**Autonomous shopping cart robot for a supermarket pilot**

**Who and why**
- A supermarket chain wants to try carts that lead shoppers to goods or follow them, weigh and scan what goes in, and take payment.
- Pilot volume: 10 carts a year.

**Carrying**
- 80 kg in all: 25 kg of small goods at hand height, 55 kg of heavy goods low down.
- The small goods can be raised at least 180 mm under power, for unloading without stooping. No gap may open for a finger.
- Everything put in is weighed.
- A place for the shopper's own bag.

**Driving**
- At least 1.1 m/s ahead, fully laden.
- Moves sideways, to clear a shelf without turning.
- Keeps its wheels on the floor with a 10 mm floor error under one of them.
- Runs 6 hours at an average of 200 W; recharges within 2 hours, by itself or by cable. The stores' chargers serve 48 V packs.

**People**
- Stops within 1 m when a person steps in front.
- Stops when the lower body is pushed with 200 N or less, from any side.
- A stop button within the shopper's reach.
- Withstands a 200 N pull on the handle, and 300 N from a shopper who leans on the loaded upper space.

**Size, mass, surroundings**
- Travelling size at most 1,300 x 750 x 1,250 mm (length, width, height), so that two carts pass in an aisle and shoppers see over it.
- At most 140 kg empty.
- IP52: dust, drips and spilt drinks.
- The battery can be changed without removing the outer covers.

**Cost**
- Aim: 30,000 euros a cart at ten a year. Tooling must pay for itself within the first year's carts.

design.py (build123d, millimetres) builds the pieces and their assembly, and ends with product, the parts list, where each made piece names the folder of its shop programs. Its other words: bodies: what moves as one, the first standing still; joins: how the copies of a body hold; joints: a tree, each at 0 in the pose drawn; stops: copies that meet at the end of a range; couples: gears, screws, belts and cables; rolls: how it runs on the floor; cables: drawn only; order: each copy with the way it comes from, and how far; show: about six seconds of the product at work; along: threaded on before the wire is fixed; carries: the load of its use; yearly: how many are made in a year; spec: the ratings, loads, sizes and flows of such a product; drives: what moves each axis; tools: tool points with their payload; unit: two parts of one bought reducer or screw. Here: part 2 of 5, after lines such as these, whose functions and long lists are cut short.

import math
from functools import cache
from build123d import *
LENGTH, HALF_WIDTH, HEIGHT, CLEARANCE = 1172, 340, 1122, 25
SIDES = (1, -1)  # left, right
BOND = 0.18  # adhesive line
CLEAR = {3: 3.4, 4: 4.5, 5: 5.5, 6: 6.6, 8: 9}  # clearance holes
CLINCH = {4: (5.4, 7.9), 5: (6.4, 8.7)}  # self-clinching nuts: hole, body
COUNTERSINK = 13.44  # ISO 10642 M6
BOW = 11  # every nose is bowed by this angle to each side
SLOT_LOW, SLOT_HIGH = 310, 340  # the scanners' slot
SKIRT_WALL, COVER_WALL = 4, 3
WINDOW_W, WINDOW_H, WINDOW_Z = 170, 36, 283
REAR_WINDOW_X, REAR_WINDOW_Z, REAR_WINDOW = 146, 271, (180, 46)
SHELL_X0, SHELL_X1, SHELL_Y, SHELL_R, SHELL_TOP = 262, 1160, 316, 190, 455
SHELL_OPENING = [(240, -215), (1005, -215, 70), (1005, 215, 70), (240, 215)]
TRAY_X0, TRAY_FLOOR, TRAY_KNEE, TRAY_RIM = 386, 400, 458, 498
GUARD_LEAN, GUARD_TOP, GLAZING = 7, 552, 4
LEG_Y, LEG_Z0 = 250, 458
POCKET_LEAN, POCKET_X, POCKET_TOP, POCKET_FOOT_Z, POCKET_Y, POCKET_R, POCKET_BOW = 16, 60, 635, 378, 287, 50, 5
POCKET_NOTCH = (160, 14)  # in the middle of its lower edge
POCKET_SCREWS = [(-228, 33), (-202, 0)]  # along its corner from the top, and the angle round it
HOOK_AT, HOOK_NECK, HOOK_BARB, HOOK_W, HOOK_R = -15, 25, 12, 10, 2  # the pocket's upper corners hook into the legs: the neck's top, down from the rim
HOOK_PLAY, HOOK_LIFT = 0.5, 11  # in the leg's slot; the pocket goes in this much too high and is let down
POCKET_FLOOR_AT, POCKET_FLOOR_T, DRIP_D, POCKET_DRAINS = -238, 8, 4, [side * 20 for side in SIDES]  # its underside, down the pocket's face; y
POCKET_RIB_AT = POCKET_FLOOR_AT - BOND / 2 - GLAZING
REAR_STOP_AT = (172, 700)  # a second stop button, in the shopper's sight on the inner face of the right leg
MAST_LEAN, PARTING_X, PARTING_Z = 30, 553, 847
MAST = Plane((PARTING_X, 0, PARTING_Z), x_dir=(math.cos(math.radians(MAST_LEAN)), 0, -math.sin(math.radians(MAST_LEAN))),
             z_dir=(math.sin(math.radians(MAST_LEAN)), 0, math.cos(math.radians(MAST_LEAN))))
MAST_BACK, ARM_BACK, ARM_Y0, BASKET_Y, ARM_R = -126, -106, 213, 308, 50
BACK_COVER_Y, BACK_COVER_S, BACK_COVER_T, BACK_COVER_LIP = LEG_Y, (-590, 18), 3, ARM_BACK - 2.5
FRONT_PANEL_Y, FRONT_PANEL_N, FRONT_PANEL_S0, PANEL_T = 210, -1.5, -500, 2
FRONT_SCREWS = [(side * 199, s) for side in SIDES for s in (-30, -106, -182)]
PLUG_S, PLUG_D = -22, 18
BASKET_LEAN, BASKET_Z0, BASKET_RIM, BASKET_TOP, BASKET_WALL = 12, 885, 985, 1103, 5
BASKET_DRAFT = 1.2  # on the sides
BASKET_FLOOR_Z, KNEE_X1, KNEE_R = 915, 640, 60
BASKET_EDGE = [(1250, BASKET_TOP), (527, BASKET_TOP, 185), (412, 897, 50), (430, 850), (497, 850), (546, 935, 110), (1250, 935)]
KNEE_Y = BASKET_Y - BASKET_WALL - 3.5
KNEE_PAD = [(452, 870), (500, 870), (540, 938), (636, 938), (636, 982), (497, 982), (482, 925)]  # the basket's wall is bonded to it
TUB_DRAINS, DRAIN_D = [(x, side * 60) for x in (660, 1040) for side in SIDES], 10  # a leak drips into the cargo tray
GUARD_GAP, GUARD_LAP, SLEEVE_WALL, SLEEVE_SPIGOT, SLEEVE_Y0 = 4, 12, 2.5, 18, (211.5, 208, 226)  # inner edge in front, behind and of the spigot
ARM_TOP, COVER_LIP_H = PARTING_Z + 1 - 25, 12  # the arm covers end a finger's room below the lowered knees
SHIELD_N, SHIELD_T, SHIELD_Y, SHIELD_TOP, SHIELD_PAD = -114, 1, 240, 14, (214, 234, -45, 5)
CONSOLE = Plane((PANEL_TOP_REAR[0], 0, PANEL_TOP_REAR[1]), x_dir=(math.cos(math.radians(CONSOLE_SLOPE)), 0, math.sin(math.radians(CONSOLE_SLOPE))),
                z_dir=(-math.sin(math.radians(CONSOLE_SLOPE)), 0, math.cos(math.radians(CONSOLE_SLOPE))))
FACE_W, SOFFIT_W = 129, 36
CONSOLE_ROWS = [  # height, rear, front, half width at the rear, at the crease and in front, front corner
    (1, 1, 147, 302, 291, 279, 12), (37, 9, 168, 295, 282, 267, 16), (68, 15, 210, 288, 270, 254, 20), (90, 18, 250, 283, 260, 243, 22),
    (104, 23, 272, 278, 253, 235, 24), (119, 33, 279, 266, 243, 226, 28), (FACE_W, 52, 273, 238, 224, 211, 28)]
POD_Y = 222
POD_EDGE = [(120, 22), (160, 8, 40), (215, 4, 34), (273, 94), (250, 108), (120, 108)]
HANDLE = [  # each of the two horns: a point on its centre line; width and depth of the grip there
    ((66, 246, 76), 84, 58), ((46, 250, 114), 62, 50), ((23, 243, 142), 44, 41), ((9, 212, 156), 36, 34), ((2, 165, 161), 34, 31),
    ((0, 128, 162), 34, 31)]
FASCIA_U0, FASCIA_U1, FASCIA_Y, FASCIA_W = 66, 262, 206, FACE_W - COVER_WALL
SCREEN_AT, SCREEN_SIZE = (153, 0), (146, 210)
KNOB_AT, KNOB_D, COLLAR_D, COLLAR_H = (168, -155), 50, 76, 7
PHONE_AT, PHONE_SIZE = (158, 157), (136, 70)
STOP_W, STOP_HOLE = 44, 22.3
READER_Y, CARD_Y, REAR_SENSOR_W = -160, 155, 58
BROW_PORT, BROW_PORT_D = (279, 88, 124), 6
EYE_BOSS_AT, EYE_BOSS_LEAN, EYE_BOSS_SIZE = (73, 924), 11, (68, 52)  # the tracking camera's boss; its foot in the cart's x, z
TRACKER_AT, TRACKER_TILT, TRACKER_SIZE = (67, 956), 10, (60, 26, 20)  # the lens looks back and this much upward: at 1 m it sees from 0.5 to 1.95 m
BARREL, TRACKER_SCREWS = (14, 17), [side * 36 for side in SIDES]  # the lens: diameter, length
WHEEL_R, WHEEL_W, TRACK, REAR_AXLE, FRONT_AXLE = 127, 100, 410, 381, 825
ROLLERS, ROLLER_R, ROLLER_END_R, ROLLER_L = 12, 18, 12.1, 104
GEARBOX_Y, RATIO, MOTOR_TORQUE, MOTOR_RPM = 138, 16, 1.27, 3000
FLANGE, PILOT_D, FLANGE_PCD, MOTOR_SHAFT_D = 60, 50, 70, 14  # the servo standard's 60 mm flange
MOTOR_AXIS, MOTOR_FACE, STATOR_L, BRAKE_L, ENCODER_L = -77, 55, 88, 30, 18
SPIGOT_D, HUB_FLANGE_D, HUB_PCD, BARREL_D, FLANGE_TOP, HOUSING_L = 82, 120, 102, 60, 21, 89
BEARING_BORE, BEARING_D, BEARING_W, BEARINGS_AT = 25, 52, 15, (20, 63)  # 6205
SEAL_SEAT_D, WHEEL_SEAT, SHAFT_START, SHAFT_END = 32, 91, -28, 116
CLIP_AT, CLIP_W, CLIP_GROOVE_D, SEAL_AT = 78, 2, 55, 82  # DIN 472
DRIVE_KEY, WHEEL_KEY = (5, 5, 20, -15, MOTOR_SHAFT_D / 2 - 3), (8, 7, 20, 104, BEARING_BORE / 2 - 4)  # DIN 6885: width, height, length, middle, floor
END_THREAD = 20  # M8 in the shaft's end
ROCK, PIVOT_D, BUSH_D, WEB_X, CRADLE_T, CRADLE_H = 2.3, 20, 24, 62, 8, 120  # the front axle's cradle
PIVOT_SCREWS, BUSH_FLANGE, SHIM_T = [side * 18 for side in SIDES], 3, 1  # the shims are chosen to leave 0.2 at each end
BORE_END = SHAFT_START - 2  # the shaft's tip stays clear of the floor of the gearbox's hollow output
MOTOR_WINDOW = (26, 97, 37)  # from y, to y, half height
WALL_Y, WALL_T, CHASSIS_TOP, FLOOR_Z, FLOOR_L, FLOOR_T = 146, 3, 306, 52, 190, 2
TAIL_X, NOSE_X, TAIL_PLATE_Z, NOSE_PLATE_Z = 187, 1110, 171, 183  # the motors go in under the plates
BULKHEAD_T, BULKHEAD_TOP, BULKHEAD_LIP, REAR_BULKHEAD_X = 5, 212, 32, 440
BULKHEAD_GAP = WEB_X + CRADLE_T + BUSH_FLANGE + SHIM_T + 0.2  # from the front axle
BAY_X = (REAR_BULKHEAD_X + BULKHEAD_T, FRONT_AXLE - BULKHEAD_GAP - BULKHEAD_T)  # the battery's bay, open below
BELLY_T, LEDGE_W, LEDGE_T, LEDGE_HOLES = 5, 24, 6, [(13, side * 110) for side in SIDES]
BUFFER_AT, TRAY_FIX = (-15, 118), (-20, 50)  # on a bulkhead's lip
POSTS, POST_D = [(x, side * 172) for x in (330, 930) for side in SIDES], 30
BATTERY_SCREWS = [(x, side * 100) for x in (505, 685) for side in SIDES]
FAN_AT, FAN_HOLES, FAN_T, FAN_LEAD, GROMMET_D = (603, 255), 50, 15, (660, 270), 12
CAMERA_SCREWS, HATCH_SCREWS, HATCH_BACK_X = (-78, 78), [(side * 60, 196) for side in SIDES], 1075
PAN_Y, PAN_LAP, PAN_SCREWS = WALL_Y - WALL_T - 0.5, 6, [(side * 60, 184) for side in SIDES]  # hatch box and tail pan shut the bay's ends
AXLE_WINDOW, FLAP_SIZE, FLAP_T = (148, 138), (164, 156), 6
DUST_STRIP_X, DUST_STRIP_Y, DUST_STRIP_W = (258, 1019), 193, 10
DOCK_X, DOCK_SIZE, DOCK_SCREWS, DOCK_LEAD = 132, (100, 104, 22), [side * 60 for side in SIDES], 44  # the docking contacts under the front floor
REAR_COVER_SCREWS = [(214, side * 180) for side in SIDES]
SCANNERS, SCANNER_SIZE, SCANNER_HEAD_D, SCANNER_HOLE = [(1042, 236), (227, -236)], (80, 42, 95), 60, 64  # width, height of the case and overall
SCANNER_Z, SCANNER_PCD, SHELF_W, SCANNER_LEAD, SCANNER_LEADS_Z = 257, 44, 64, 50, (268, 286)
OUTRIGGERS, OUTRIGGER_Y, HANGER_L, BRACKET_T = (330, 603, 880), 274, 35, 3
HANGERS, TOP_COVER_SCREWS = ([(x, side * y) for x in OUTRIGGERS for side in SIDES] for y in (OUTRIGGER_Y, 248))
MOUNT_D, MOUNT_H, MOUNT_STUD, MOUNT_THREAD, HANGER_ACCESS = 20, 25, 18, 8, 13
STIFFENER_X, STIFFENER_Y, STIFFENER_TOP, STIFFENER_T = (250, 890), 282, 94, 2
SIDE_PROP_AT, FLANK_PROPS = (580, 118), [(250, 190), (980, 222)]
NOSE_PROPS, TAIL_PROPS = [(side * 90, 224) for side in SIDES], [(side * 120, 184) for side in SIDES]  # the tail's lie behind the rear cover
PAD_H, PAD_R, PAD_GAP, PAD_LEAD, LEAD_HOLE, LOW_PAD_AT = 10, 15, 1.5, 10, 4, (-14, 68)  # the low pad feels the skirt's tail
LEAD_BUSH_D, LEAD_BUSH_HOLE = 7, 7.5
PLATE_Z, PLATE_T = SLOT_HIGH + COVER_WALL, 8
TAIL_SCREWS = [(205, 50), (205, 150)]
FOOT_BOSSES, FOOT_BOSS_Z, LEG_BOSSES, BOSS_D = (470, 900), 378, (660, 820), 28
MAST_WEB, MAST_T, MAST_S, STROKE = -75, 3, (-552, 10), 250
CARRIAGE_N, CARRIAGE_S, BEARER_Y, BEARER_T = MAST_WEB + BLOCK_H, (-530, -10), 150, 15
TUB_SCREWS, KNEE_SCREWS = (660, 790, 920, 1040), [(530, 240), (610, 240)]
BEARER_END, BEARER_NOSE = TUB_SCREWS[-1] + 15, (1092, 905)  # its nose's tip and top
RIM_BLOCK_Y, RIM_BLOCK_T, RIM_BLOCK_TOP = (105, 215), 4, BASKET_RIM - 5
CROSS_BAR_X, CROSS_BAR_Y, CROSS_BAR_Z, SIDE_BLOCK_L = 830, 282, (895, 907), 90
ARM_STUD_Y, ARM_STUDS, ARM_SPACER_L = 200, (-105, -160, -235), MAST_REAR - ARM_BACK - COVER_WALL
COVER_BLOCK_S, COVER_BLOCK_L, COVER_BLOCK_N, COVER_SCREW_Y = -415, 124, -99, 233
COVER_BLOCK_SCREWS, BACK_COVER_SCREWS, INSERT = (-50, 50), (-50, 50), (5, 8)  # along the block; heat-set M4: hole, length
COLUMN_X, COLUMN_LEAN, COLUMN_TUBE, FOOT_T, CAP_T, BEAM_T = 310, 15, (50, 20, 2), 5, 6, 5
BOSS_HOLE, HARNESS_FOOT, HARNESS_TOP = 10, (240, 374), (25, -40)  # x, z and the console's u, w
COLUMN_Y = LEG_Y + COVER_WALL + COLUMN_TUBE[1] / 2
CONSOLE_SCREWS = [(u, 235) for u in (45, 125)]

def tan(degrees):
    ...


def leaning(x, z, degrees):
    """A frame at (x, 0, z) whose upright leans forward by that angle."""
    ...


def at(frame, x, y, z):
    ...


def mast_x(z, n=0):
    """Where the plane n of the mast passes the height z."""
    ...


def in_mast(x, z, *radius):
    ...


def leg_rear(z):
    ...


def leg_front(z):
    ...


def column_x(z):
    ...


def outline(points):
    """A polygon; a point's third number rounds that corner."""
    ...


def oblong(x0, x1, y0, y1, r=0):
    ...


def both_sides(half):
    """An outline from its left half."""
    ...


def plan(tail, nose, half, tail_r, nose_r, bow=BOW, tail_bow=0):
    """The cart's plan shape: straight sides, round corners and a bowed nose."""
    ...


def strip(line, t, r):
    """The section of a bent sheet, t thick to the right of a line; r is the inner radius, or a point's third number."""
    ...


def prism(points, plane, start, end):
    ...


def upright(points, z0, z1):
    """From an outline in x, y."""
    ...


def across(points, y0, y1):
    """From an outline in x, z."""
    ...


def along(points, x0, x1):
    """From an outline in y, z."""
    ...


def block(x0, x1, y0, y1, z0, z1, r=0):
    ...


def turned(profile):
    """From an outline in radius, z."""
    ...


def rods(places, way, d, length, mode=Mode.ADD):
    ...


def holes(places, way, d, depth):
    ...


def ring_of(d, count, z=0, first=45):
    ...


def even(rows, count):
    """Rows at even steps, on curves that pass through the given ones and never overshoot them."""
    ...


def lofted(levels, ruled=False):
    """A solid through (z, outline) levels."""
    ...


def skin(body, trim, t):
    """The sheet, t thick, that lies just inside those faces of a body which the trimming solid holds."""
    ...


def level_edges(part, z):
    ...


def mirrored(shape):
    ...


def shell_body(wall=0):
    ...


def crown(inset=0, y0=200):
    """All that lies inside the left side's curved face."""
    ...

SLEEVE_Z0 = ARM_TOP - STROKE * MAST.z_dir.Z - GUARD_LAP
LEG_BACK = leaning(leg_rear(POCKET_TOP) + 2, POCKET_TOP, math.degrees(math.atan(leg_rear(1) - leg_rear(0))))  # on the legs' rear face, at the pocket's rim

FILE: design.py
@cache
def make_leg_left():
    rear, front = lambda z: leg_rear(z) + 2, lambda z: leg_front(z) - 2
    with BuildPart() as body:
        add(across([(rear(400), 400), (front(400), 400), (front(1000), 1000), (rear(1000), 1000)], LEG_Y, 400))
        edges = [e for e in body.faces().sort_by(Axis.Y)[0].edges() if e.length > 500]
        fillet(edges, 16)
    with BuildPart() as trim:
        top = [at(CONSOLE, u, 0, w)[::2] for u, w in ((200, -0.5), (124, -0.5), (124, SOFFIT_W - 1), (28, SOFFIT_W - 1), (28, -0.5), (-60, -0.5))]
        add(across([(40, LEG_Z0), (320, LEG_Z0, 10), (320, TRAY_RIM + 4, 10), (450, TRAY_RIM + 4), *top], 200, 400))
        add(crown(17), mode=Mode.INTERSECT)
        low, high = SLEEVE_Z0 - 5, SLEEVE_Z0 + 82  # a window behind the arm cover takes the sleeve's corner
        add(across([(mast_x(low, ARM_BACK), low), (400, low), (400, high), (mast_x(high, ARM_BACK), high)], 200, BASKET_Y - 1), mode=Mode.SUBTRACT)
    with BuildPart() as part:
        add(skin(body.part, trim.part, COVER_WALL))
        holes([at(MAST, COVER_BLOCK_N, LEG_Y, COVER_BLOCK_S + s) for s in COVER_BLOCK_SCREWS], (0, 1, 0), CLEAR[4], COVER_WALL)
        holes([(column_x(z), LEG_Y, z) for z in LEG_BOSSES], (0, 1, 0), 5, COVER_WALL)
        slot = oblong(POCKET_Y - GLAZING - HOOK_PLAY, POCKET_Y + HOOK_PLAY, HOOK_AT - HOOK_NECK - HOOK_R, HOOK_AT + HOOK_LIFT + 1, COVER_WALL / 2)
        add(LEG_BACK.location * along(slot, -1, COVER_WALL + 1), mode=Mode.SUBTRACT)
    return part.part


def make_leg_right():
    with BuildPart() as part:
        add(mirrored(make_leg_left()))
        holes([(REAR_STOP_AT[0], -LEG_Y, REAR_STOP_AT[1])], (0, -1, 0), STOP_HOLE, COVER_WALL)
    return part.part


POCKET = leaning(POCKET_X, POCKET_TOP, -POCKET_LEAN)


def pocket_plan(inset=0):
    return [(-x, y, r) for x, y, r in plan(-220, -inset, POCKET_Y - inset, 0, POCKET_R - inset, POCKET_BOW)]


def pocket_body(inset=0):
    return prism(pocket_plan(inset), POCKET, -380, 40)


def pocket_seats(side):
    """Where its screws bear, square to the rounded corner."""
    corner = Vector(pocket_plan()[1][0] + POCKET_R * tan(45 - POCKET_BOW / 2), side * (POCKET_Y - POCKET_R))
    ways = [(z, Vector(0, side, 0).rotate(Axis.Z, side * angle)) for z, angle in POCKET_SCREWS]
    return [Plane(POCKET.location * Plane(corner + way * POCKET_R + Vector(0, 0, z), z_dir=way).location) for z, way in ways]


def pocket_hook():
    """On each side's front edge. Its barb has a lead-in and drops behind the leg's rear wall; the screws at the foot keep it down."""
    root, throat, seat = -3 * LEG_BACK.x_dir.X, COVER_WALL + HOOK_PLAY, HOOK_AT - HOOK_NECK
    points = [(root, seat, HOOK_R), (throat, seat, HOOK_R), (throat + 1, seat - HOOK_BARB, HOOK_R), (throat + HOOK_W, seat - HOOK_BARB, HOOK_R),
              (throat + HOOK_W, HOOK_AT, 2 * HOOK_R), (root, HOOK_AT, HOOK_R)]
    return [(*at(LEG_BACK, x, 0, z)[::2], r) for x, z, r in points]


def make_pocket():
    seam = lambda z: mast_x(z, MAST_BACK) + 6
    edge = [(0, POCKET_TOP), (0, POCKET_FOOT_Z + 1), (seam(POCKET_FOOT_Z) - 1, POCKET_FOOT_Z + 1), (leg_rear(463) - 1, 463), *pocket_hook(),
            (leg_rear(POCKET_TOP) - 1, POCKET_TOP)]
    with BuildPart() as trim:
        add(across(edge, -400, 400))
        add(along(oblong(-POCKET_NOTCH[0] / 2, POCKET_NOTCH[0] / 2, SLOT_HIGH, POCKET_FOOT_Z + POCKET_NOTCH[1], 10), 0, 200), mode=Mode.SUBTRACT)
    with BuildPart() as part:
        add(skin(pocket_body(), trim.part, GLAZING))
        for seat in pocket_seats(1) + pocket_seats(-1):
            holes([seat.origin], -seat.z_dir, 4.2, GLAZING + 1)
        holes([at(POCKET, -1, y, POCKET_FLOOR_AT + POCKET_FLOOR_T + DRIP_D / 2) for y in POCKET_DRAINS], POCKET.x_dir, DRIP_D, GLAZING + 2)
    return part.part


def pocket_layer(z, t, n):
    """It lies across the pocket at z, as wide as the back cover, and its lower front edge lies in the mast's plane n."""
    foot = MAST.to_local_coords(Vector(at(POCKET, 0, 0, z)))
    front = (n - foot.X) / POCKET.x_dir.dot(MAST.x_dir)
    with BuildPart() as part:
        add(upright(pocket_plan(GLAZING + BOND / 2), 0, t))
        add(block(0, front, -BACK_COVER_Y - 0.5, BACK_COVER_Y + 0.5, 0, t), mode=Mode.INTERSECT)
    return part.part


def make_pocket_floor():
    """Bonded into the pocket, its front edge pressed against the back cover. It slopes to the drains, which drip outside."""
    return pocket_layer(POCKET_FLOOR_AT, POCKET_FLOOR_T, MAST_BACK + 0.6)


def make_pocket_rib():
    """Bonded into the pocket under the rubber floor, which it carries; it keeps the pocket's foot from bulging."""
    return pocket_layer(POCKET_RIB_AT, GLAZING, MAST_BACK - 0.5)


@cache
def tail_cap():
    """The chin under the pocket; it closes the upper shell behind the legs."""
    seam = lambda z: mast_x(z, MAST_BACK) + 8
    shoulder = lambda d: [(leg_rear(LEG_Z0 - 2) + 2 + d, LEG_Z0 - 2), (leg_rear(SLOT_HIGH + d) + 2 + d, SLOT_HIGH + d, 34 - d), (SHELL_X0 - 0.5, SLOT_HIGH + d), (SHELL_X0 - 0.5, LEG_Z0 - 2)]
    with BuildPart() as chin:
        add(pocket_body())
        add(across([(100, POCKET_FOOT_Z - 1), (seam(POCKET_FOOT_Z), POCKET_FOOT_Z - 1), (seam(LEG_Z0 - 2), LEG_Z0 - 2), (SHELL_X0 - 0.5, LEG_Z0 - 2),
                    (SHELL_X0 - 0.5, SLOT_HIGH), (100, SLOT_HIGH)], -400, 400), mode=Mode.INTERSECT)
        fillet([e for e in level_edges(chin, SLOT_HIGH) if e.center().X < 250], 20)
    with BuildPart() as room:
        add(pocket_body(COVER_WALL))
        add(block(100, 300, -400, 400, SLOT_HIGH + COVER_WALL, 480), mode=Mode.INTERSECT)
        fillet([e for e in level_edges(room, SLOT_HIGH + COVER_WALL) if e.center().X < 290], 17)
    with BuildPart() as ledge:  # closes the corner beside the back cover and takes the pocket's screws
        add(across([(141, 372), (152, 364), (206, 452), (leg_rear(LEG_Z0 - 2), LEG_Z0 - 2), (leg_rear(480) - 1, 480), (172, 480), (138, 410)], BACK_COVER_Y + 1, POCKET_Y))
        add(pocket_body(GLAZING), mode=Mode.INTERSECT)
    with BuildPart() as part:
        add(chin.part)
        add(across(shoulder(0), 200, SHELL_Y + 6))
        add(room.part, mode=Mode.SUBTRACT)
        add(across([(x + (x > 250), z + (z > 450), *r) for x, z, *r in shoulder(COVER_WALL)], 210, SHELL_Y + 6 - COVER_WALL), mode=Mode.SUBTRACT)
        add(ledge.part)
        add(across([(146, 372), (152, 364), (206, 452), (196, 452)], POCKET_Y - 12, POCKET_Y - 1) & pocket_body(1))
        add(block(100, 300, 0, 400, 300, 500), mode=Mode.INTERSECT)
        holes([(x, y, SLOT_HIGH) for x, y in TAIL_SCREWS], (0, 0, 1), CLEAR[4], COVER_WALL)
        for seat in pocket_seats(1):
            holes([seat.origin], -seat.z_dir, 2.8, 20)
    return part.part


def make_tail_cap_left():
    return tail_cap()


def make_tail_cap_right():
    with BuildPart() as part:
        add(mirrored(tail_cap()))
        holes([(*SCANNERS[1], SLOT_HIGH)], (0, 0, 1), SCANNER_HOLE, COVER_WALL)
    return part.part


# ---------------------------------------------------------------- mast covers and basket (mast pieces in the mast's frame)

def rear_channel(back, y, t, s0, s1):
    return upright(strip([(BACK_COVER_LIP, -y), (back, -y), (back, y), (BACK_COVER_LIP, y)], t, 1.25 * t), s0, s1)


BACK_COVER_POINTS = [(side * COVER_SCREW_Y, COVER_BLOCK_S + s) for side in SIDES for s in BACK_COVER_SCREWS]


def make_back_cover():
    """Its screws lie in the pocket; with it off, rails and actuator are reached from behind."""
    with BuildPart() as part:
        add(rear_channel(MAST_BACK, BACK_COVER_Y, BACK_COVER_T, *BACK_COVER_S))
        holes([(MAST_BACK, y, s) for y, s in BACK_COVER_POINTS], (1, 0, 0), CLEAR[4], BACK_COVER_T)
    return part.part


def make_cover_lip():
    """Bonded inside the back cover's upper edge; it leaves the shield a slot too narrow for a fingertip."""
    back, y, inner = MAST_BACK + BACK_COVER_T, BACK_COVER_Y - BACK_COVER_T, SHIELD_Y + GUARD_GAP
    edge = [(back, y, 4), (BACK_COVER_LIP, y), (BACK_COVER_LIP, inner), (SHIELD_N - GUARD_GAP, inner, 2)]
    return upright(both_sides(edge), BACK_COVER_S[1] - COVER_LIP_H, BACK_COVER_S[1])


def make_cover_block():
    """Carries the back cover on a leg."""
    n, y, front, step = MAST_BACK + BACK_COVER_T, COVER_SCREW_Y, COVER_BLOCK_N + 9, BACK_COVER_LIP + 1
    with BuildPart() as part:
        add(upright([(n, y - 9, 2), (front, y - 9, 8), (front, LEG_Y), (step, LEG_Y), (step, y + 9, 2), (n, y + 9)], -COVER_BLOCK_L / 2, COVER_BLOCK_L / 2))
        holes([(COVER_BLOCK_N, LEG_Y, s) for s in COVER_BLOCK_SCREWS], (0, -1, 0), 3.4, 16)
        holes([(n, y, s) for s in BACK_COVER_SCREWS], (1, 0, 0), INSERT[0], INSERT[1] + 2)
    return part.part


def make_shield():
    """Closes the mast's back when the basket is up."""
    with BuildPart() as part:
        add(rear_channel(SHIELD_N, SHIELD_Y, SHIELD_T, BACK_COVER_S[1] - STROKE - GUARD_LAP, SHIELD_TOP))
    return part.part


@cache
def make_sleeve_left():
    """Its spigot is bonded into the knee."""
    inset, top = COVER_WALL + GUARD_GAP, PARTING_Z + 1 - BOND
    front_y, rear_y, spigot_y = SLEEVE_Y0
    section = lambda d, y, y0, r: [(-d, y0), (-d, y, r), (ARM_BACK + d, y, max(11 - d, 0)), (ARM_BACK + d, y0)]
    piece = lambda points, z0, z1: upright(points, -400, 100) & across([in_mast(x, z) for x, z, _ in oblong(200, 700, z0, z1)], 100, 400)
    bond, room = COVER_WALL + BOND, inset + SLEEVE_WALL
    with BuildPart() as part:
        add(piece(section(inset, BASKET_Y - inset, rear_y, ARM_R - inset), SLEEVE_Z0, top))
        add(piece(section(bond, KNEE_Y - bond, spigot_y, ARM_R - BASKET_WALL - bond), top, top + SLEEVE_SPIGOT))
        add(piece(section(room, BASKET_Y - room, 200, ARM_R - room), SLEEVE_Z0 - 1, top - COVER_WALL), mode=Mode.SUBTRACT)
        add(upright(section(room, KNEE_Y - bond - SLEEVE_WALL, 200, ARM_R - room), -400, 100), mode=Mode.SUBTRACT)
        add(block(-20, 0, 200, front_y, -400, 100), mode=Mode.SUBTRACT)
    return part.part


def make_sleeve_right():
    return mirrored(make_sleeve_left())


@cache
def make_arm_cover_left():
    body = upright([(0, 100), (0, BASKET_Y, ARM_R), (ARM_BACK, BASKET_Y, 11), (ARM_BACK, 100)], -500, 100)
    side = [in_mast(380, ARM_TOP), in_mast(620, ARM_TOP), in_mast(620, 480), in_mast(leg_front(480) + 3, 480), in_mast(leg_front(760) + 3, 760)]
    with BuildPart() as trim:
        add(across(side, ARM_STUD_Y - 12, 400))
        add(block(-50, 50, 100, ARM_Y0, -500, 100), mode=Mode.SUBTRACT)
    with BuildPart() as part:
        add(skin(body, trim.part, COVER_WALL))
        holes([(ARM_BACK, ARM_STUD_Y, s) for s in ARM_STUDS], (1, 0, 0), CLEAR[4], COVER_WALL)
    return part.part


def make_arm_cover_right():
    return mirrored(make_arm_cover_left())


def make_front_panel():
    line = [in_mast(KNEE_X1 - 0.5, BASKET_Z0), in_mast(mast_x(BASKET_Z0, FRONT_PANEL_N), BASKET_Z0, KNEE_R), (FRONT_PANEL_N, FRONT_PANEL_S0)]
    with BuildPart() as part:
        add(across(strip(line, PANEL_T, KNEE_R), -FRONT_PANEL_Y, FRONT_PANEL_Y))
        holes([(FRONT_PANEL_N, y, s) for y, s in FRONT_SCREWS], (-1, 0, 0), CLEAR[5], PANEL_T)
        holes([(FRONT_PANEL_N, 0, PLUG_S)], (-1, 0, 0), PLUG_D, PANEL_T)
    return part.part


@cache
def basket_body(inset=0, tail=380):
    """The basket's leaning walls, run on above and below."""
    def corners(z):
        drop = BASKET_TOP - z
        return plan(tail + drop * tan(3), LENGTH - 1.5 - drop * tan(BASKET_LEAN), BASKET_Y + 2 - drop * tan(BASKET_DRAFT), 0, SHELL_R)
    top, low = corners(BASKET_TOP), BASKET_TOP - 280
    lean = Vector(tan(BASKET_LEAN), 0, 1).normalized()
    tip = lambda z: top[0][0] - (BASKET_TOP - z) * tan(BASKET_LEAN) - inset / lean.Z / math.cos(math.radians(BOW))
    half = lambda z: corners(z)[1][1] - inset
    level = lambda z: (z, both_sides([(tip(z), 0), (tip(z) - half(z) * tan(BOW), half(z)), (corners(z)[2][0] + inset, half(z))]))
    with BuildPart() as part:
        add(lofted([level(low), level(BASKET_TOP + 20)], ruled=True))
        upright_edges = lambda: [e for e in part.edges() if e.length > 290 and abs((e @ 0).Z - (e @ 1).Z) > 290 and e.center().X > 1000]
        fillet([e for e in upright_edges() if abs(e.center().Y) < 1], top[0][2] - 60 - inset)
        fillet([e for e in upright_edges() if abs(e.center().Y) > 250], SHELL_R - inset)
    return part.part


def make_basket_wall():
    with BuildPart() as part:
        add(skin(basket_body(), across(BASKET_EDGE, -400, 400), BASKET_WALL))
    return part.part


@cache
def basket_tub_body(wall=0):
    with BuildPart() as part:
        add(basket_body(BASKET_WALL + BOND + wall, KNEE_X1 - 80))
        add(block(400, 1200, -400, 400, BASKET_Z0 + wall, BASKET_RIM + 10 + wall), mode=Mode.INTERSECT)
        fillet(level_edges(part, BASKET_Z0 + wall), ARM_R - BASKET_WALL - wall)
    return part.part


def make_basket_tub():
    with BuildPart() as part:
        add(basket_tub_body())
        add(basket_tub_body(COVER_WALL), mode=Mode.SUBTRACT)
        add(block(KNEE_X1, 1200, -400, 400, 800, BASKET_RIM), mode=Mode.INTERSECT)
        holes([(x, side * BEARER_Y, BASKET_Z0) for x in TUB_SCREWS for side in SIDES], (0, 0, 1), CLEAR[4], COVER_WALL)
        holes([(x, y, BASKET_Z0) for x, y in TUB_DRAINS], (0, 0, 1), DRAIN_D, COVER_WALL)
    return part.part


def tub_pad(x0, x1, y0, y1, solid):
    """A pad that is bonded into the tub's lower edge and runs up its wall. Under the basket's floor it is filled out, within an outline."""
    bond = COVER_WALL + BOND
    with BuildPart() as part:
        add(block(x0, x1, y0, y1, BASKET_Z0, RIM_BLOCK_TOP) & basket_tub_body(bond))
        add(basket_tub_body(bond + RIM_BLOCK_T) - upright(solid, BASKET_Z0, BASKET_FLOOR_Z - 1), mode=Mode.SUBTRACT)
    return part.part


@cache
def make_rim_block_left():
    """It slides onto a bearer's nose and hands it a lean on the front rim."""
    (tip, top), half = BEARER_NOSE, BEARER_T / 2 + 0.5
    with BuildPart() as part:
        add(tub_pad(BEARER_END + 3, 1200, *RIM_BLOCK_Y, oblong(1000, 1200, BEARER_Y - 30, BEARER_Y + 30)))
        add(block(1000, tip + 1, BEARER_Y - half, BEARER_Y + half, BASKET_Z0, top), mode=Mode.SUBTRACT)
    return part.part


def make_rim_block_right():
    return mirrored(make_rim_block_left())


def make_side_block():
    """It slides onto the cross bar's end and hands it a lean on the side rim."""
    half, y, (z0, z1) = SIDE_BLOCK_L / 2, CROSS_BAR_Y, CROSS_BAR_Z
    with BuildPart() as part:
        add(tub_pad(CROSS_BAR_X - half, CROSS_BAR_X + half, y - 8, 320, oblong(600, 900, 200, 320)).moved(Pos(-CROSS_BAR_X, 0, 0)))
        add(across([(-half, z1 + 2), (10 - half, z1), (half - 10, z1), (half, z1 + 2), (half, BASKET_Z0), (-half, BASKET_Z0)], 200, y + 1), mode=Mode.SUBTRACT)
    return part.part


def knee_body(wall):
    z0, z1, x1, y1 = PARTING_Z + 1 - wall, BASKET_RIM + wall, KNEE_X1 - 0.5 + wall, KNEE_Y - wall
    front = [(mast_x(z0 - 60, -wall), z0 - 60), (mast_x(BASKET_Z0 + wall, -wall), BASKET_Z0 + wall, KNEE_R + wall), (x1, BASKET_Z0 + wall)]
    with BuildPart() as part:
        add(across([*front, (x1, z1), (380, z1), (380, z0 - 60)], ARM_Y0 - wall, y1))
        fillet([e for e in part.faces().sort_by(Axis.Y)[-1].edges() if e.center().X > 500 and e.center().Z < BASKET_Z0 + 10], ARM_R - BASKET_WALL - wall)
        add(across([(mast_x(z0, ARM_BACK + wall), z0), (700, z0), (700, z1), (490 + 2 * wall, z1), (mast_x(925, ARM_BACK + wall), 925, 40)], 200, 400), mode=Mode.INTERSECT)
    return part.part


@cache
def make_knee_left():
    """The basket's rear corner, where its underside sweeps down into the mast."""
    with BuildPart() as part:
        add(knee_body(0))
        with BuildPart(mode=Mode.SUBTRACT):
            add(knee_body(COVER_WALL))
            add(block(400, 700, 200, 400, BASKET_FLOOR_Z - 4, BASKET_FLOOR_Z), mode=Mode.SUBTRACT)  # shelf for the floor
        add(across(KNEE_PAD, KNEE_Y - 1, 320) & basket_body(BASKET_WALL + BOND))
        add(MAST.location * block(SHIELD_N + SHIELD_T + BOND, ARM_BACK + 1, *SHIELD_PAD))  # the shield is bonded to it
        rods([(x, y, BASKET_FLOOR_Z) for x, y in KNEE_SCREWS], (0, 0, -1), 10, 16)
        holes([(x, y, BASKET_FLOOR_Z) for x, y in KNEE_SCREWS], (0, 0, -1), 2.8, 16)
    return part.part


def make_knee_right():
    return mirrored(make_knee_left())


# ---------------------------------------------------------------- console (in the console's frame)

POD_WAY = (Vector(POD_EDGE[3][0], 0, POD_EDGE[3][1]) - Vector(POD_EDGE[2][0], 0, POD_EDGE[2][1])).normalized()
STOP_FRAME = Plane(Vector(POD_EDGE[2][0], 0, POD_EDGE[2][1]) + POD_WAY * ((STOP_W - POD_EDGE[2][1]) / POD_WAY.Z), x_dir=(0, 1, 0), z_dir=(POD_WAY.Z, 0, -POD_WAY.X))
EYE_BOSS = Plane(CONSOLE.location.inverse() * leaning(*EYE_BOSS_AT, -EYE_BOSS_LEAN).location)
TRACKER = Plane(CONSOLE.location.inverse() * Plane((TRACKER_AT[0], 0, TRACKER_AT[1]), x_dir=(0, 1, 0), z_dir=(-1, 0, tan(TRACKER_TILT))).location)


@cache
def console_body(wall=0):
    def section(rear, front, wide, crease, narrow, r):
        return both_sides([(front - wall, narrow - wall, r - wall), (front - wall - 20 - r, crease - wall, 60), (rear + wall, wide - wall, 24 - wall)])
    rows = CONSOLE_ROWS
    if wall:  # the room inside: open below, and thicker where the outside slopes
        rows = [(-2, *rows[0][1:]), *[(w, rear, front - 4, *rest) for w, rear, front, *rest in rows[1:-2]], (FACE_W - 12, *rows[-2][1:3], *[b - 3 for b in rows[-2][3:6]], rows[-2][6])]
    with BuildPart() as pod:
        with BuildSketch(Plane.XZ):
            add(outline(POD_EDGE))
            if wall:
                offset(amount=-wall, kind=Kind.INTERSECTION)
        extrude(amount=POD_Y - wall, both=True)
        fillet([e for f in pod.faces().filter_by(Plane.XZ) for e in f.edges() if e.center().X > 125 and e.center().Z < 80], 27 - wall)
        add(block(152 + wall, 300, -300, 300, -10, 120), mode=Mode.INTERSECT)
    return lofted([(w, section(*row)) for w, *row in even(rows, 15)]), pod.part


def horn():
    rows = even([(w, u, y, wide, deep) for (u, y, w), wide, deep in HANDLE], 18)
    points = [Vector(u, y, w) for w, u, y, *_ in rows]
    ways = [points[1] - points[0], *[c - a for a, c in zip(points, points[2:])], Vector(0, -1, 0)]
    planes = [Plane(p, x_dir=Vector(1, 0, 0) - way.normalized() * way.normalized().X, z_dir=way) for p, way in zip(points, ways)]
    with BuildPart() as part:
        loft([plane * outline(oblong(-wide / 2, wide / 2, -deep / 2, deep / 2, 0.44 * deep)) for plane, (*_, wide, deep) in zip(planes, rows)])
        fillet(part.faces().sort_by(Axis.Y)[0].edges(), 6)
    return part.part


@cache
def console_half():
    arch = lambda d: along(oblong(-LEG_Y - d, LEG_Y + d, -60, SOFFIT_W + d, 34 + d), -40, 200)
    (outside, pod), (inside, pod_room) = console_body(), console_body(4)
    with BuildPart() as part:
        add(outside)
        add(arch(0), mode=Mode.SUBTRACT)
        add(pod)
        add(horn())
        add(EYE_BOSS.location * along(oblong(-EYE_BOSS_SIZE[0] / 2, EYE_BOSS_SIZE[0] / 2, 0, EYE_BOSS_SIZE[1], 14), 0, 18))
        add(inside, mode=Mode.SUBTRACT)
        add(pod_room, mode=Mode.SUBTRACT)
        add(block(FASCIA_U0, FASCIA_U1, -FASCIA_Y, FASCIA_Y, FASCIA_W, FACE_W + 5, 22), mode=Mode.SUBTRACT)
        add(block(FASCIA_U0 + 8, FASCIA_U1 - 8, 8 - FASCIA_Y, FASCIA_Y - 8, FACE_W - 20, FACE_W, 14), mode=Mode.SUBTRACT)
        add(block(0, 200, CONSOLE_SCREWS[0][1] - 6, CONSOLE_SCREWS[0][1] + 6, SOFFIT_W + BEAM_T, SOFFIT_W + BEAM_T + 16) & outside.moved(Pos(0, -2, 0)))  # rib
        add(prism(centred((0, 0), (2 * TRACKER_SCREWS[0] + 14, 20), r=3), TRACKER, -BARREL[1], -2) & outside.moved(Pos(2, 0, 0)))  # the camera's seat
        add(block(-60, 320, 0, 340, -10, 200), mode=Mode.INTERSECT)  # parted down the middle to fit the printer
        holes([(u, y, SOFFIT_W + BEAM_T) for u, y in CONSOLE_SCREWS], (0, 0, 1), 3.4, 16)
        r = BARREL[0] / 2 + 0.5
        add(TRACKER.location * turned([(0, -BARREL[1] - 1), (r, -BARREL[1] - 1), (r, -1), (r + 9 * tan(55), 8), (0, 8)]), mode=Mode.SUBTRACT)  # flared for the lens's view
        holes([at(TRACKER, TRACKER_SCREWS[0], 0, -BARREL[1])], TRACKER.z_dir, 2.3, 7.5)
        holes([STOP_FRAME.offset(1).origin], -STOP_FRAME.z_dir, STOP_HOLE, 8)
    return part.part

def make_console_left():
    with BuildPart() as part:
        add(console_half())
        add(along(oblong(CARD_Y - 12, CARD_Y + 12, REAR_SENSOR_W - 5, REAR_SENSOR_W + 5, 4), 0, 24), mode=Mode.SUBTRACT)
        holes([BROW_PORT], (-4, 0, -3), BROW_PORT_D, 26)
    return part.part


def make_console_right():
    with BuildPart() as part:
        add(mirrored(console_half()))
        add(along(oblong(READER_Y - 21, READER_Y + 21, REAR_SENSOR_W - 11, REAR_SENSOR_W + 11, 5), 0, 24), mode=Mode.SUBTRACT)
    return part.part


def centred(middle, size, grow=0, r=6):
    return oblong(middle[0] - size[0] / 2 - grow, middle[0] + size[0] / 2 + grow, middle[1] - size[1] / 2 - grow, middle[1] + size[1] / 2 + grow, r + grow)


def make_fascia():
    with BuildPart() as part:
        add(block(FASCIA_U0 + 0.4, FASCIA_U1 - 0.4, 0.4 - FASCIA_Y, FASCIA_Y - 0.4, FASCIA_W, FACE_W, 21.6))
        for middle, size in ((SCREEN_AT, SCREEN_SIZE), (PHONE_AT, PHONE_SIZE)):
            add(upright(centred(middle, size, 0.3), FASCIA_W, FACE_W), mode=Mode.SUBTRACT)
        holes([(*KNOB_AT, FACE_W)], (0, 0, -1), KNOB_D + 6.6, COVER_WALL)
    return part.part


def make_knob_collar():
    r = KNOB_D / 2 + 3.3
    with BuildPart() as part:
        add(turned([(r, 0), (COLLAR_D / 2, 0), (COLLAR_D / 2, 1), (r + 3.5, 2.5, 5), (r + 1.5, COLLAR_H), (r, COLLAR_H)]))
    return part.part


def make_foot_boss():
    """Holds the side panel's foot off the shell."""
    with BuildPart() as part:
        rods([(0, SHELL_Y - 4, FOOT_BOSS_Z)], (0, 1, 0), BOSS_D, HALF_WIDTH - COVER_WALL - BOND - SHELL_Y + 4)
        add(shell_body().moved(Pos(-FOOT_BOSSES[0], 0.02, 0)), mode=Mode.SUBTRACT)
        holes([(0, SHELL_Y - 4, FOOT_BOSS_Z)], (0, 1, 0), 3.8, 21)
    return part.part


def leg_boss(z):
    """Holds the side panel's leg off the column; its spigot fills the tube under the screw."""
    y = COLUMN_Y + COLUMN_TUBE[1] / 2
    with BuildPart() as part:
        rods([(0, y, z)], (0, 1, 0), BOSS_D, HALF_WIDTH - y)
        add(crown(COVER_WALL + BOND).moved(Pos(-600, 0, 0)), mode=Mode.INTERSECT)
        rods([(0, y, z)], (0, -1, 0), BOSS_HOLE - 0.5, COLUMN_TUBE[1] - 0.1)
        holes([(0, y - COLUMN_TUBE[1], z)], (0, 1, 0), 3.8, 26)
    return part.part


def make_lower_boss():
    return leg_boss(LEG_BOSSES[0])


def make_upper_boss():
    return leg_boss(LEG_BOSSES[1])


# ---------------------------------------------------------------- chassis

INNER_Y, FLOOR_TOP, BELLY_TOP, HANGER_Z = WALL_Y - WALL_T, FLOOR_Z + FLOOR_T, FLOOR_Z + BELLY_T, CHASSIS_TOP - WALL_T - HANGER_L
MOUNT_Z, STAY_Z = HANGER_Z - MOUNT_H, STIFFENER_TOP + MOUNT_H
SCANNER_LEADS = [[(x - side * SCANNER_LEAD, z) for z in SCANNER_LEADS_Z] for (x, _), side in zip(SCANNERS, SIDES)]
BELLY_SCREWS = [(end + way * x, y) for end, way in zip(BAY_X, SIDES) for x, y in LEDGE_HOLES]
FAN_SCREWS = [(FAN_AT[0] + side * FAN_HOLES / 2, FAN_AT[1] + side * FAN_HOLES / 2) for side in SIDES]


def chassis_side(leads):
    """Whatever passes it fills its hole: it keeps the wheels' spray out of the bay."""
    tabs = [p for x in OUTRIGGERS for p in ((x - 45, 200, 8), (x - 25, OUTRIGGER_Y + 15, 8), (x + 25, OUTRIGGER_Y + 15, 8), (x + 45, 200, 8))]
    with BuildPart() as part:
        add(along(strip([(INNER_Y, FLOOR_Z), (INNER_Y, CHASSIS_TOP), (OUTRIGGER_Y + 15, CHASSIS_TOP)], WALL_T, 3), TAIL_X, NOSE_X))
        add(across([(BAY_X[0] - FLOOR_L, FLOOR_Z), (BAY_X[1] + FLOOR_L, FLOOR_Z), (NOSE_X, 165), (NOSE_X, 320), (TAIL_X, 320), (TAIL_X, 165)], 0, 400), mode=Mode.INTERSECT)
        add(upright([(TAIL_X, 100), (TAIL_X, 200, 8), *tabs, (NOSE_X, 200, 25), (NOSE_X, 100)], 0, 320), mode=Mode.INTERSECT)
        add(across(centred((FRONT_AXLE, WHEEL_R), AXLE_WINDOW, r=3), INNER_Y, WALL_Y), mode=Mode.SUBTRACT)
        wall = lambda places, d: holes([(x, INNER_Y, z) for x, z in places], (0, 1, 0), d, WALL_T)
        wall([(REAR_AXLE, WHEEL_R)], SPIGOT_D + 0.3)
        wall([(REAR_AXLE + x, WHEEL_R + z) for x, z, _ in ring_of(HUB_PCD, 4)], CLEAR[8])
        wall([SIDE_PROP_AT, *FLANK_PROPS], CLEAR[5])
        wall([(x, z + PAD_LEAD) for x, z in FLANK_PROPS], LEAD_BUSH_HOLE)
        wall([FAN_AT], 56)
        wall(FAN_SCREWS, CLINCH[4][0])
        wall([FAN_LEAD, *leads], GROMMET_D)
        for places, d in ((POSTS, CLEAR[8]), (HANGERS, CLEAR[6]), (TOP_COVER_SCREWS + REAR_COVER_SCREWS, CLINCH[4][0])):
            holes([(x, y, CHASSIS_TOP) for x, y in places if y > 0], (0, 0, -1), d, WALL_T)
    return part.part


def make_chassis_side_left():
    return chassis_side(SCANNER_LEADS[0])


def make_chassis_side_right():
    return mirrored(chassis_side(SCANNER_LEADS[1]))


def make_scanner_shelf():
    y, half = SCANNERS[0][1], SHELF_W / 2
    with BuildPart() as part:
        add(upright([(-half, WALL_Y), (half, WALL_Y), (half, y + half, 20), (-half, y + half, 20)], SCANNER_Z - WALL_T, SCANNER_Z))
        holes([(0, y + side * SCANNER_PCD / 2, SCANNER_Z) for side in SIDES], (0, 0, -1), CLEAR[5], WALL_T)
    return part.part


def make_dust_strip():
    """As it is squeezed between the side's flange and the upper plate, and at its ends the covers."""
    (x0, x1), rear, front = DUST_STRIP_X, SHELL_X0 + 1, SHELL_OPENING[1][0] - 26
    edge = [(x0, CHASSIS_TOP), (x1, CHASSIS_TOP), (x1, SLOT_HIGH), (front, SLOT_HIGH), (front - 6, PLATE_Z), (rear + 6, PLATE_Z), (rear, SLOT_HIGH), (x0, SLOT_HIGH)]
    return across(edge, -DUST_STRIP_W / 2, DUST_STRIP_W / 2)


def make_chassis_floor():
    """The cart is jacked up under the bulkheads that stand on it. In the rear one the docking contacts' holes serve as drains."""
    with BuildPart() as part:
        add(block(0, FLOOR_L, -INNER_Y, INNER_Y, FLOOR_Z, FLOOR_TOP))
        holes([(DOCK_X, y, FLOOR_Z) for y in DOCK_SCREWS], (0, 0, 1), CLINCH[5][0], FLOOR_T)
        holes([(DOCK_X + DOCK_LEAD, 0, FLOOR_Z)], (0, 0, 1), 13, FLOOR_T)
    return part.part


def make_ledge():
    with BuildPart() as part:
        add(block(0, LEDGE_W, -INNER_Y, INNER_Y, BELLY_TOP, BELLY_TOP + LEDGE_T))
        holes([(x, y, BELLY_TOP) for x, y in LEDGE_HOLES], (0, 0, 1), 6, LEDGE_T)
    return part.part


def make_belly_plate():
    """The battery stands on it. Once it is unplugged from above, through the service windows, both are lowered out on a jack."""
    with BuildPart() as part:
        add(block(BAY_X[0] + 1, BAY_X[1] - 1, 1 - INNER_Y, INNER_Y - 1, FLOOR_Z, BELLY_TOP, 6))
        with Locations(*[Plane((x, y, FLOOR_Z), z_dir=(0, 0, -1)) for x, y in BELLY_SCREWS + BATTERY_SCREWS]):
            CounterSinkHole(CLEAR[6] / 2, COUNTERSINK / 2, BELLY_T, counter_sink_angle=90)
    return part.part


def motor_windows(x0, x1, z):
    y0, y1, half = MOTOR_WINDOW
    for side in SIDES:
        add(along(oblong(side * y0, side * y1, z - half, z + half, 5), x0, x1), mode=Mode.SUBTRACT)


def make_bulkhead():
    """Its lip points to -x. The two beside the front axle carry the pivot pin and the buffers."""
    with BuildPart() as part:
        add(across(strip([(-BULKHEAD_LIP, BULKHEAD_TOP), (BULKHEAD_T, BULKHEAD_TOP), (BULKHEAD_T, FLOOR_TOP)], BULKHEAD_T, BULKHEAD_T), -INNER_Y, INNER_Y))
        motor_windows(0, BULKHEAD_T, WHEEL_R)
        holes([(0, 0, WHEEL_R)], (1, 0, 0), PIVOT_D, BULKHEAD_T)
        holes([(0, 0, WHEEL_R + z) for z in PIVOT_SCREWS], (1, 0, 0), 5, BULKHEAD_T)
        for (x, y), d in ((BUFFER_AT, 6), (TRAY_FIX, 5)):
            holes([(x, side * y, BULKHEAD_TOP) for side in SIDES], (0, 0, -1), d, BULKHEAD_T)
    return part.part


def end_plate(low, camera_z, screws, props):
    """Ties the sides together and carries a camera, which covers its lead's hole; its outer face lies on x = 0."""
    with BuildPart() as part:
        add(block(-WALL_T, 0, -INNER_Y, INNER_Y, low, CHASSIS_TOP - 0.5))
        for places, d in (([(y, camera_z) for y in CAMERA_SCREWS] + screws, 4), ([(0, camera_z)], 18), (props, CLEAR[5]), ([(y, z + PAD_LEAD) for y, z in props], LEAD_BUSH_HOLE)):
            holes([(0, y, z) for y, z in places], (-1, 0, 0), d, WALL_T)
    return part.part


def make_nose_plate():
    return end_plate(NOSE_PLATE_Z, WINDOW_Z, HATCH_SCREWS, NOSE_PROPS)


def make_tail_plate():
    return end_plate(TAIL_PLATE_Z, REAR_WINDOW_Z, PAN_SCREWS, TAIL_PROPS)


def make_post():
    h, r = PLATE_Z - CHASSIS_TOP, POST_D / 2
    return turned([(4, 0), (r - 1, 0), (r, 1), (r, h - 1), (r - 1, h), (4, h)])


# ---------------------------------------------------------------- rocking axle and hubs

def make_cradle_web():
    with BuildPart() as part:
        add(block(0, CRADLE_T, -GEARBOX_Y, GEARBOX_Y, -CRADLE_H / 2, CRADLE_H / 2))
        motor_windows(0, CRADLE_T, 0)
        holes([(0, 0, 0)], (1, 0, 0), BUSH_D, CRADLE_T)
    return part.part


def make_cradle_cheek():
    with BuildPart() as part:
        add(block(-WEB_X - CRADLE_T, WEB_X + CRADLE_T, -CRADLE_H / 2, CRADLE_H / 2, 0, CRADLE_T))
        holes([(0, 0, 0)], (0, 0, 1), SPIGOT_D + 0.3, CRADLE_T)
        holes(ring_of(HUB_PCD, 4), (0, 0, 1), CLEAR[8], CRADLE_T)
    return part.part


def make_axle_flap():
    """Closed-cell foam, bonded to a cheek. It lies on the chassis' side all round the axle's window; at full rock one edge is squeezed by half."""
    with BuildPart() as part:
        add(upright(centred((0, 0), FLAP_SIZE), 0, FLAP_T))
        holes([(0, 0, 0)], (0, 0, 1), HUB_FLANGE_D + 0.5, FLAP_T)
    return part.part


PIN_L, PIN_HEAD_D, PIN_HEAD_T = 2 * (BULKHEAD_GAP + BULKHEAD_T) + 3, 46, 6
PIVOT_PIN = [(0, -PIN_HEAD_T), (PIN_HEAD_D / 2 - 0.5, -PIN_HEAD_T), (PIN_HEAD_D / 2, 0.5 - PIN_HEAD_T), (PIN_HEAD_D / 2, 0), (PIVOT_D / 2 - 0.02, 0),
             (PIVOT_D / 2 - 0.02, PIN_L - 1.5), (PIVOT_D / 2 - 1, PIN_L), (0, PIN_L)]


def make_pivot_pin():
    with BuildPart() as part:
        add(turned(PIVOT_PIN))
        holes([(x, 0, 0) for x in PIVOT_SCREWS], (0, 0, -1), CLEAR[5], PIN_HEAD_T)
    return part.part


def tube(bore, d, z0, z1):
    return turned([(bore / 2, z0), (d / 2, z0), (d / 2, z1), (bore / 2, z1)])


def make_bush():
    bore, r = PIVOT_D / 2 + 0.01, BUSH_D / 2 + 0.02
    return turned([(bore, -CRADLE_T), (r, -CRADLE_T), (r, 0), (15, 0), (15, BUSH_FLANGE), (bore, BUSH_FLANGE)])


def make_shim():
    return tube(PIVOT_D + 0.1, 28, 0, SHIM_T)


def make_buffer():
    return turned([(0, -15), (10, -15, 2), (10, 0), (3, 0), (3, 8), (0, 8)])


HOUSING_OUTSIDE = [(SPIGOT_D / 2 - 1, 0), (SPIGOT_D / 2, 1), (SPIGOT_D / 2, CRADLE_T), (HUB_FLANGE_D / 2, CRADLE_T), (HUB_FLANGE_D / 2, FLANGE_TOP),
                   (BARREL_D / 2, FLANGE_TOP), (BARREL_D / 2, HOUSING_L - 0.5), (BARREL_D / 2 - 0.5, HOUSING_L)]
HOUSING_BORE = [(BEARING_D / 2 + 0.5, HOUSING_L), (BEARING_D / 2, HOUSING_L - 1), (BEARING_D / 2, BEARINGS_AT[0]), (23, BEARINGS_AT[0]), (23, 4),
                (PILOT_D / 2, 4), (PILOT_D / 2, 0.5), (PILOT_D / 2 + 0.5, 0)]


def make_hub_housing():
    with BuildPart() as part:
        add(turned(HOUSING_OUTSIDE + HOUSING_BORE))
        add(tube(BEARING_D - 2, CLIP_GROOVE_D, CLIP_AT, CLIP_AT + CLIP_W + 0.15), mode=Mode.SUBTRACT)
        holes(ring_of(HUB_PCD, 4), (0, 0, 1), 8, FLANGE_TOP)
        holes(ring_of(FLANGE_PCD, 4), (0, 0, 1), CLEAR[5], FLANGE_TOP)
    return part.part


SEAT_R, STUB_R, THREAD_START = BEARING_BORE / 2 + 0.005, MOTOR_SHAFT_D / 2 - 0.01, 6
HUB_SHAFT = [(0, SHAFT_START), (STUB_R - 1, SHAFT_START), (STUB_R, SHAFT_START + 1), (STUB_R, THREAD_START), (BEARING_BORE / 2 - 1, THREAD_START),
             (BEARING_BORE / 2, THREAD_START + 1), (BEARING_BORE / 2, BEARINGS_AT[0] + 2), (SEAT_R, BEARINGS_AT[0] + 3), (SEAT_R, CLIP_AT), (SEAL_SEAT_D / 2, CLIP_AT),
             (SEAL_SEAT_D / 2, WHEEL_SEAT - 1), (SEAL_SEAT_D / 2 - 0.5, WHEEL_SEAT), (BEARING_BORE / 2 - 0.01, WHEEL_SEAT),
             (BEARING_BORE / 2 - 0.01, SHAFT_END - 1), (BEARING_BORE / 2 - 1, SHAFT_END), (0, SHAFT_END)]


def key(width, height, length, middle, floor):
    with BuildPart() as part:
        with BuildSketch(Plane.YZ.offset(floor)):
            with Locations((0, middle)):
                SlotOverall(length, width, rotation=90)
        extrude(amount=height)
    return part.part


def make_hub_shaft():
    with BuildPart() as part:
        add(turned(HUB_SHAFT))
        for size in (DRIVE_KEY, WHEEL_KEY):
            add(key(*size), mode=Mode.SUBTRACT)
        holes([(0, 0, SHAFT_END)], (0, 0, -1), 8, END_THREAD)
        holes([(0, 0, SHAFT_END)], (0, 0, -1), 6.8, END_THREAD + 4)
    return part.part


SPACER_L = BEARINGS_AT[1] - BEARINGS_AT[0] - BEARING_W
INNER_SPACER, OUTER_SPACER = (BEARING_BORE + 0.2, 31), (47, BEARING_D - 0.2)


def make_inner_spacer():
    return tube(*INNER_SPACER, 0, SPACER_L)


def make_outer_spacer():
    return tube(*OUTER_SPACER, 0, SPACER_L)


def make_inner_ring():
    return tube(BEARING_BORE, 33.6, 0, BEARING_W)


def make_outer_ring():
    return tube(33.7, BEARING_D, 0, BEARING_W)


def make_locknut():
    with BuildPart() as part:
        add(turned([(BEARING_BORE / 2, -10), (19, -10), (19, -2), (16, 0), (BEARING_BORE / 2, 0)]))
        with PolarLocations(19, 4):
            Box(4, 5, 20, mode=Mode.SUBTRACT)
    return part.part


def make_circlip():
    with BuildPart() as part:
        add(tube(47, CLIP_GROOVE_D, 0, CLIP_W))
        add(block(15, 30, -6, 6, 0, CLIP_W), mode=Mode.SUBTRACT)
    return part.part


def make_shaft_seal():
    return turned([(SEAL_SEAT_D / 2, 1), (SEAL_SEAT_D / 2 + 2, 5), (BEARING_D / 2 - 2, 5), (BEARING_D / 2 - 2, 0), (BEARING_D / 2, 0), (BEARING_D / 2, 7), (SEAL_SEAT_D / 2 + 1, 7), (SEAL_SEAT_D / 2, 3)])


def make_drive_key():
    return key(*DRIVE_KEY)


def make_wheel_key():
    return key(*WHEEL_KEY)


def make_end_washer():
    return tube(8.4, 36, 0, 4)


# ---------------------------------------------------------------- bought: wheels, gearboxes, motors

def roller_place(k, hand):
    return Rot(0, 0, k * 360 / ROLLERS) * Plane((0, WHEEL_R - ROLLER_R, 0), x_dir=(0, 1, 0), z_dir=(1, 0, hand)).location


def make_roller():
    with BuildPart() as part:
        with BuildSketch(Plane.XZ):
            with BuildLine():
                ThreePointArc((ROLLER_END_R, -ROLLER_L / 2), (ROLLER_R, 0), (ROLLER_END_R, ROLLER_L / 2))
                Polyline((ROLLER_END_R, ROLLER_L / 2), (3.03, ROLLER_L / 2), (3.03, -ROLLER_L / 2), (ROLLER_END_R, -ROLLER_L / 2))
            make_face()
        revolve(axis=Axis.Z)
    return part.part


def wheel(hand):
    """Hub, drum and two toothed side plates, whose bent tabs carry the rollers' axles."""
    half, end = WHEEL_W / 2, ROLLER_L / 2 + 0.2
    with BuildPart() as axle:
        rods([(0, 0, -end - 3)], (0, 0, 1), 6, 2 * end + 6)
        for e in SIDES:
            add(upright([(6, -5 * e * hand, 3), (7, 15.4 * e * hand), (-25, 15.4 * e * hand), (-6, -6 * e * hand, 3)], *sorted((e * end, e * (end + 3)))))
            rods([(0, 0, e * (end + 3))], (0, 0, e), 8, 2.5)
    with BuildPart() as part:
        add(turned([(66, -half + 1), (69, -half + 1), (69, half - 1), (BEARING_BORE / 2, half - 1), (BEARING_BORE / 2, 24), (24, 24), (27, half - 7), (66, half - 7)]))
        for e in SIDES:
            tooth = [Vector(e * 29.5, 82), Vector(e * 29.5, 116.5), Vector(e * 22, 116.5)]
            star = [tuple(p.rotate(Axis.Z, e * k * 360 / ROLLERS))[:2] for k in range(ROLLERS) for p in tooth]
            add(upright(star, *sorted((e * hand * (half - 3), e * hand * half))))
        add([roller_place(k, hand) * axle.part for k in range(ROLLERS)])
        holes([(0, 0, -half)], (0, 0, 1), 132, 3)
        holes([(0, 0, 24)], (0, 0, 1), BEARING_BORE, half)
        holes(ring_of(92, 6, half, 30), (0, 0, -1), 24, 8)
        add(block(0, WHEEL_KEY[4] + WHEEL_KEY[1] + 0.3, -WHEEL_KEY[0] / 2, WHEEL_KEY[0] / 2, 24, half), mode=Mode.SUBTRACT)
    return part.part


def make_wheel_left_hand():
    return wheel(-1)


def make_wheel_right_hand():
    return wheel(1)


MOTOR_FRAME = Plane((MOTOR_FACE, 0, MOTOR_AXIS), x_dir=(0, 0, 1), z_dir=(1, 0, 0))  # in a drive's frame
INPUT_L = 43


def make_gearbox_case():
    """Two planetary stages and a bevel head."""
    half = FLANGE / 2
    with BuildPart() as part:
        add(block(-half, half, -half, half, -14, 0, 4))
        rods([(0, 0, MOTOR_AXIS)], (0, 0, 1), FLANGE - 2, -MOTOR_AXIS)
        rods([(0, 0, 0)], (0, 0, 1), PILOT_D - 0.04, 3)
        add(along(oblong(-half, half, MOTOR_AXIS - half, MOTOR_AXIS + half, 4), -half, MOTOR_FACE))
        holes([(0, 0, 3)], (0, 0, -1), 25.1, 5)
        holes([(0, 0, -1.9)], (0, 0, -1), 30.1, 67.2)  # its own bearings hold the output both ways
        holes([MOTOR_FRAME.origin], (-1, 0, 0), 26.1, INPUT_L + 4.1)
        holes([MOTOR_FRAME.origin], (-1, 0, 0), PILOT_D, 3.9)
        holes(ring_of(FLANGE_PCD, 4), (0, 0, -1), 5, 14)
        holes([at(MOTOR_FRAME, *p) for p in ring_of(FLANGE_PCD, 4)], (-1, 0, 0), 4, 12)
    return part.part


def make_gearbox_output():
    with BuildPart() as part:
        add(turned([(0, MOTOR_AXIS + 8), (8, MOTOR_AXIS + 8), (15, MOTOR_AXIS + 15), (15, -2), (12.5, -2), (12.5, 3), (MOTOR_SHAFT_D / 2, 3),
                    (MOTOR_SHAFT_D / 2, BORE_END), (0, BORE_END)]))
        add(block(0, DRIVE_KEY[4] + DRIVE_KEY[1] + 0.3, -DRIVE_KEY[0] / 2, DRIVE_KEY[0] / 2, BORE_END, 3), mode=Mode.SUBTRACT)
    return part.part


def make_gearbox_input():
    """In the motor's frame, like the motor's pieces: z runs toward its tail, x is up."""
    with BuildPart() as part:
        add(turned([(0, -INPUT_L - 4), (7.9, -INPUT_L - 4), (13, 1.1 - INPUT_L), (13, -4), (MOTOR_SHAFT_D / 2, -4), (MOTOR_SHAFT_D / 2, -30), (0, -30)]))
        add(block(0, MOTOR_SHAFT_D / 2 + 2.3, -2.5, 2.5, -30, -4), mode=Mode.SUBTRACT)
    return part.part


MOTOR_PLUGS = (STATOR_L - 18, STATOR_L + BRAKE_L / 2, STATOR_L + BRAKE_L + ENCODER_L / 2)  # power, brake, encoder
PLUG_X = FLANGE / 2 + 10


def make_motor_stator():
    half, cut = FLANGE / 2, 13
    with BuildPart() as part:
        add(block(-half, half, -half, half, 0, 6, 4))
        add(upright(both_sides([(half, cut), (cut, half), (-cut, half), (-half, cut)]), 6, STATOR_L))
        rods([(0, 0, 0)], (0, 0, -1), PILOT_D - 0.04, 3)
        rods([(0, 0, MOTOR_PLUGS[0])], (1, 0, 0), 16, PLUG_X)
        holes([(0, 0, -3)], (0, 0, 1), MOTOR_SHAFT_D + 0.06, STATOR_L + 3)
        holes([(0, 0, 13.9)], (0, 0, 1), 31, STATOR_L - 27.8)
        holes(ring_of(FLANGE_PCD, 4), (0, 0, 1), CLEAR[4], 6)
    return part.part
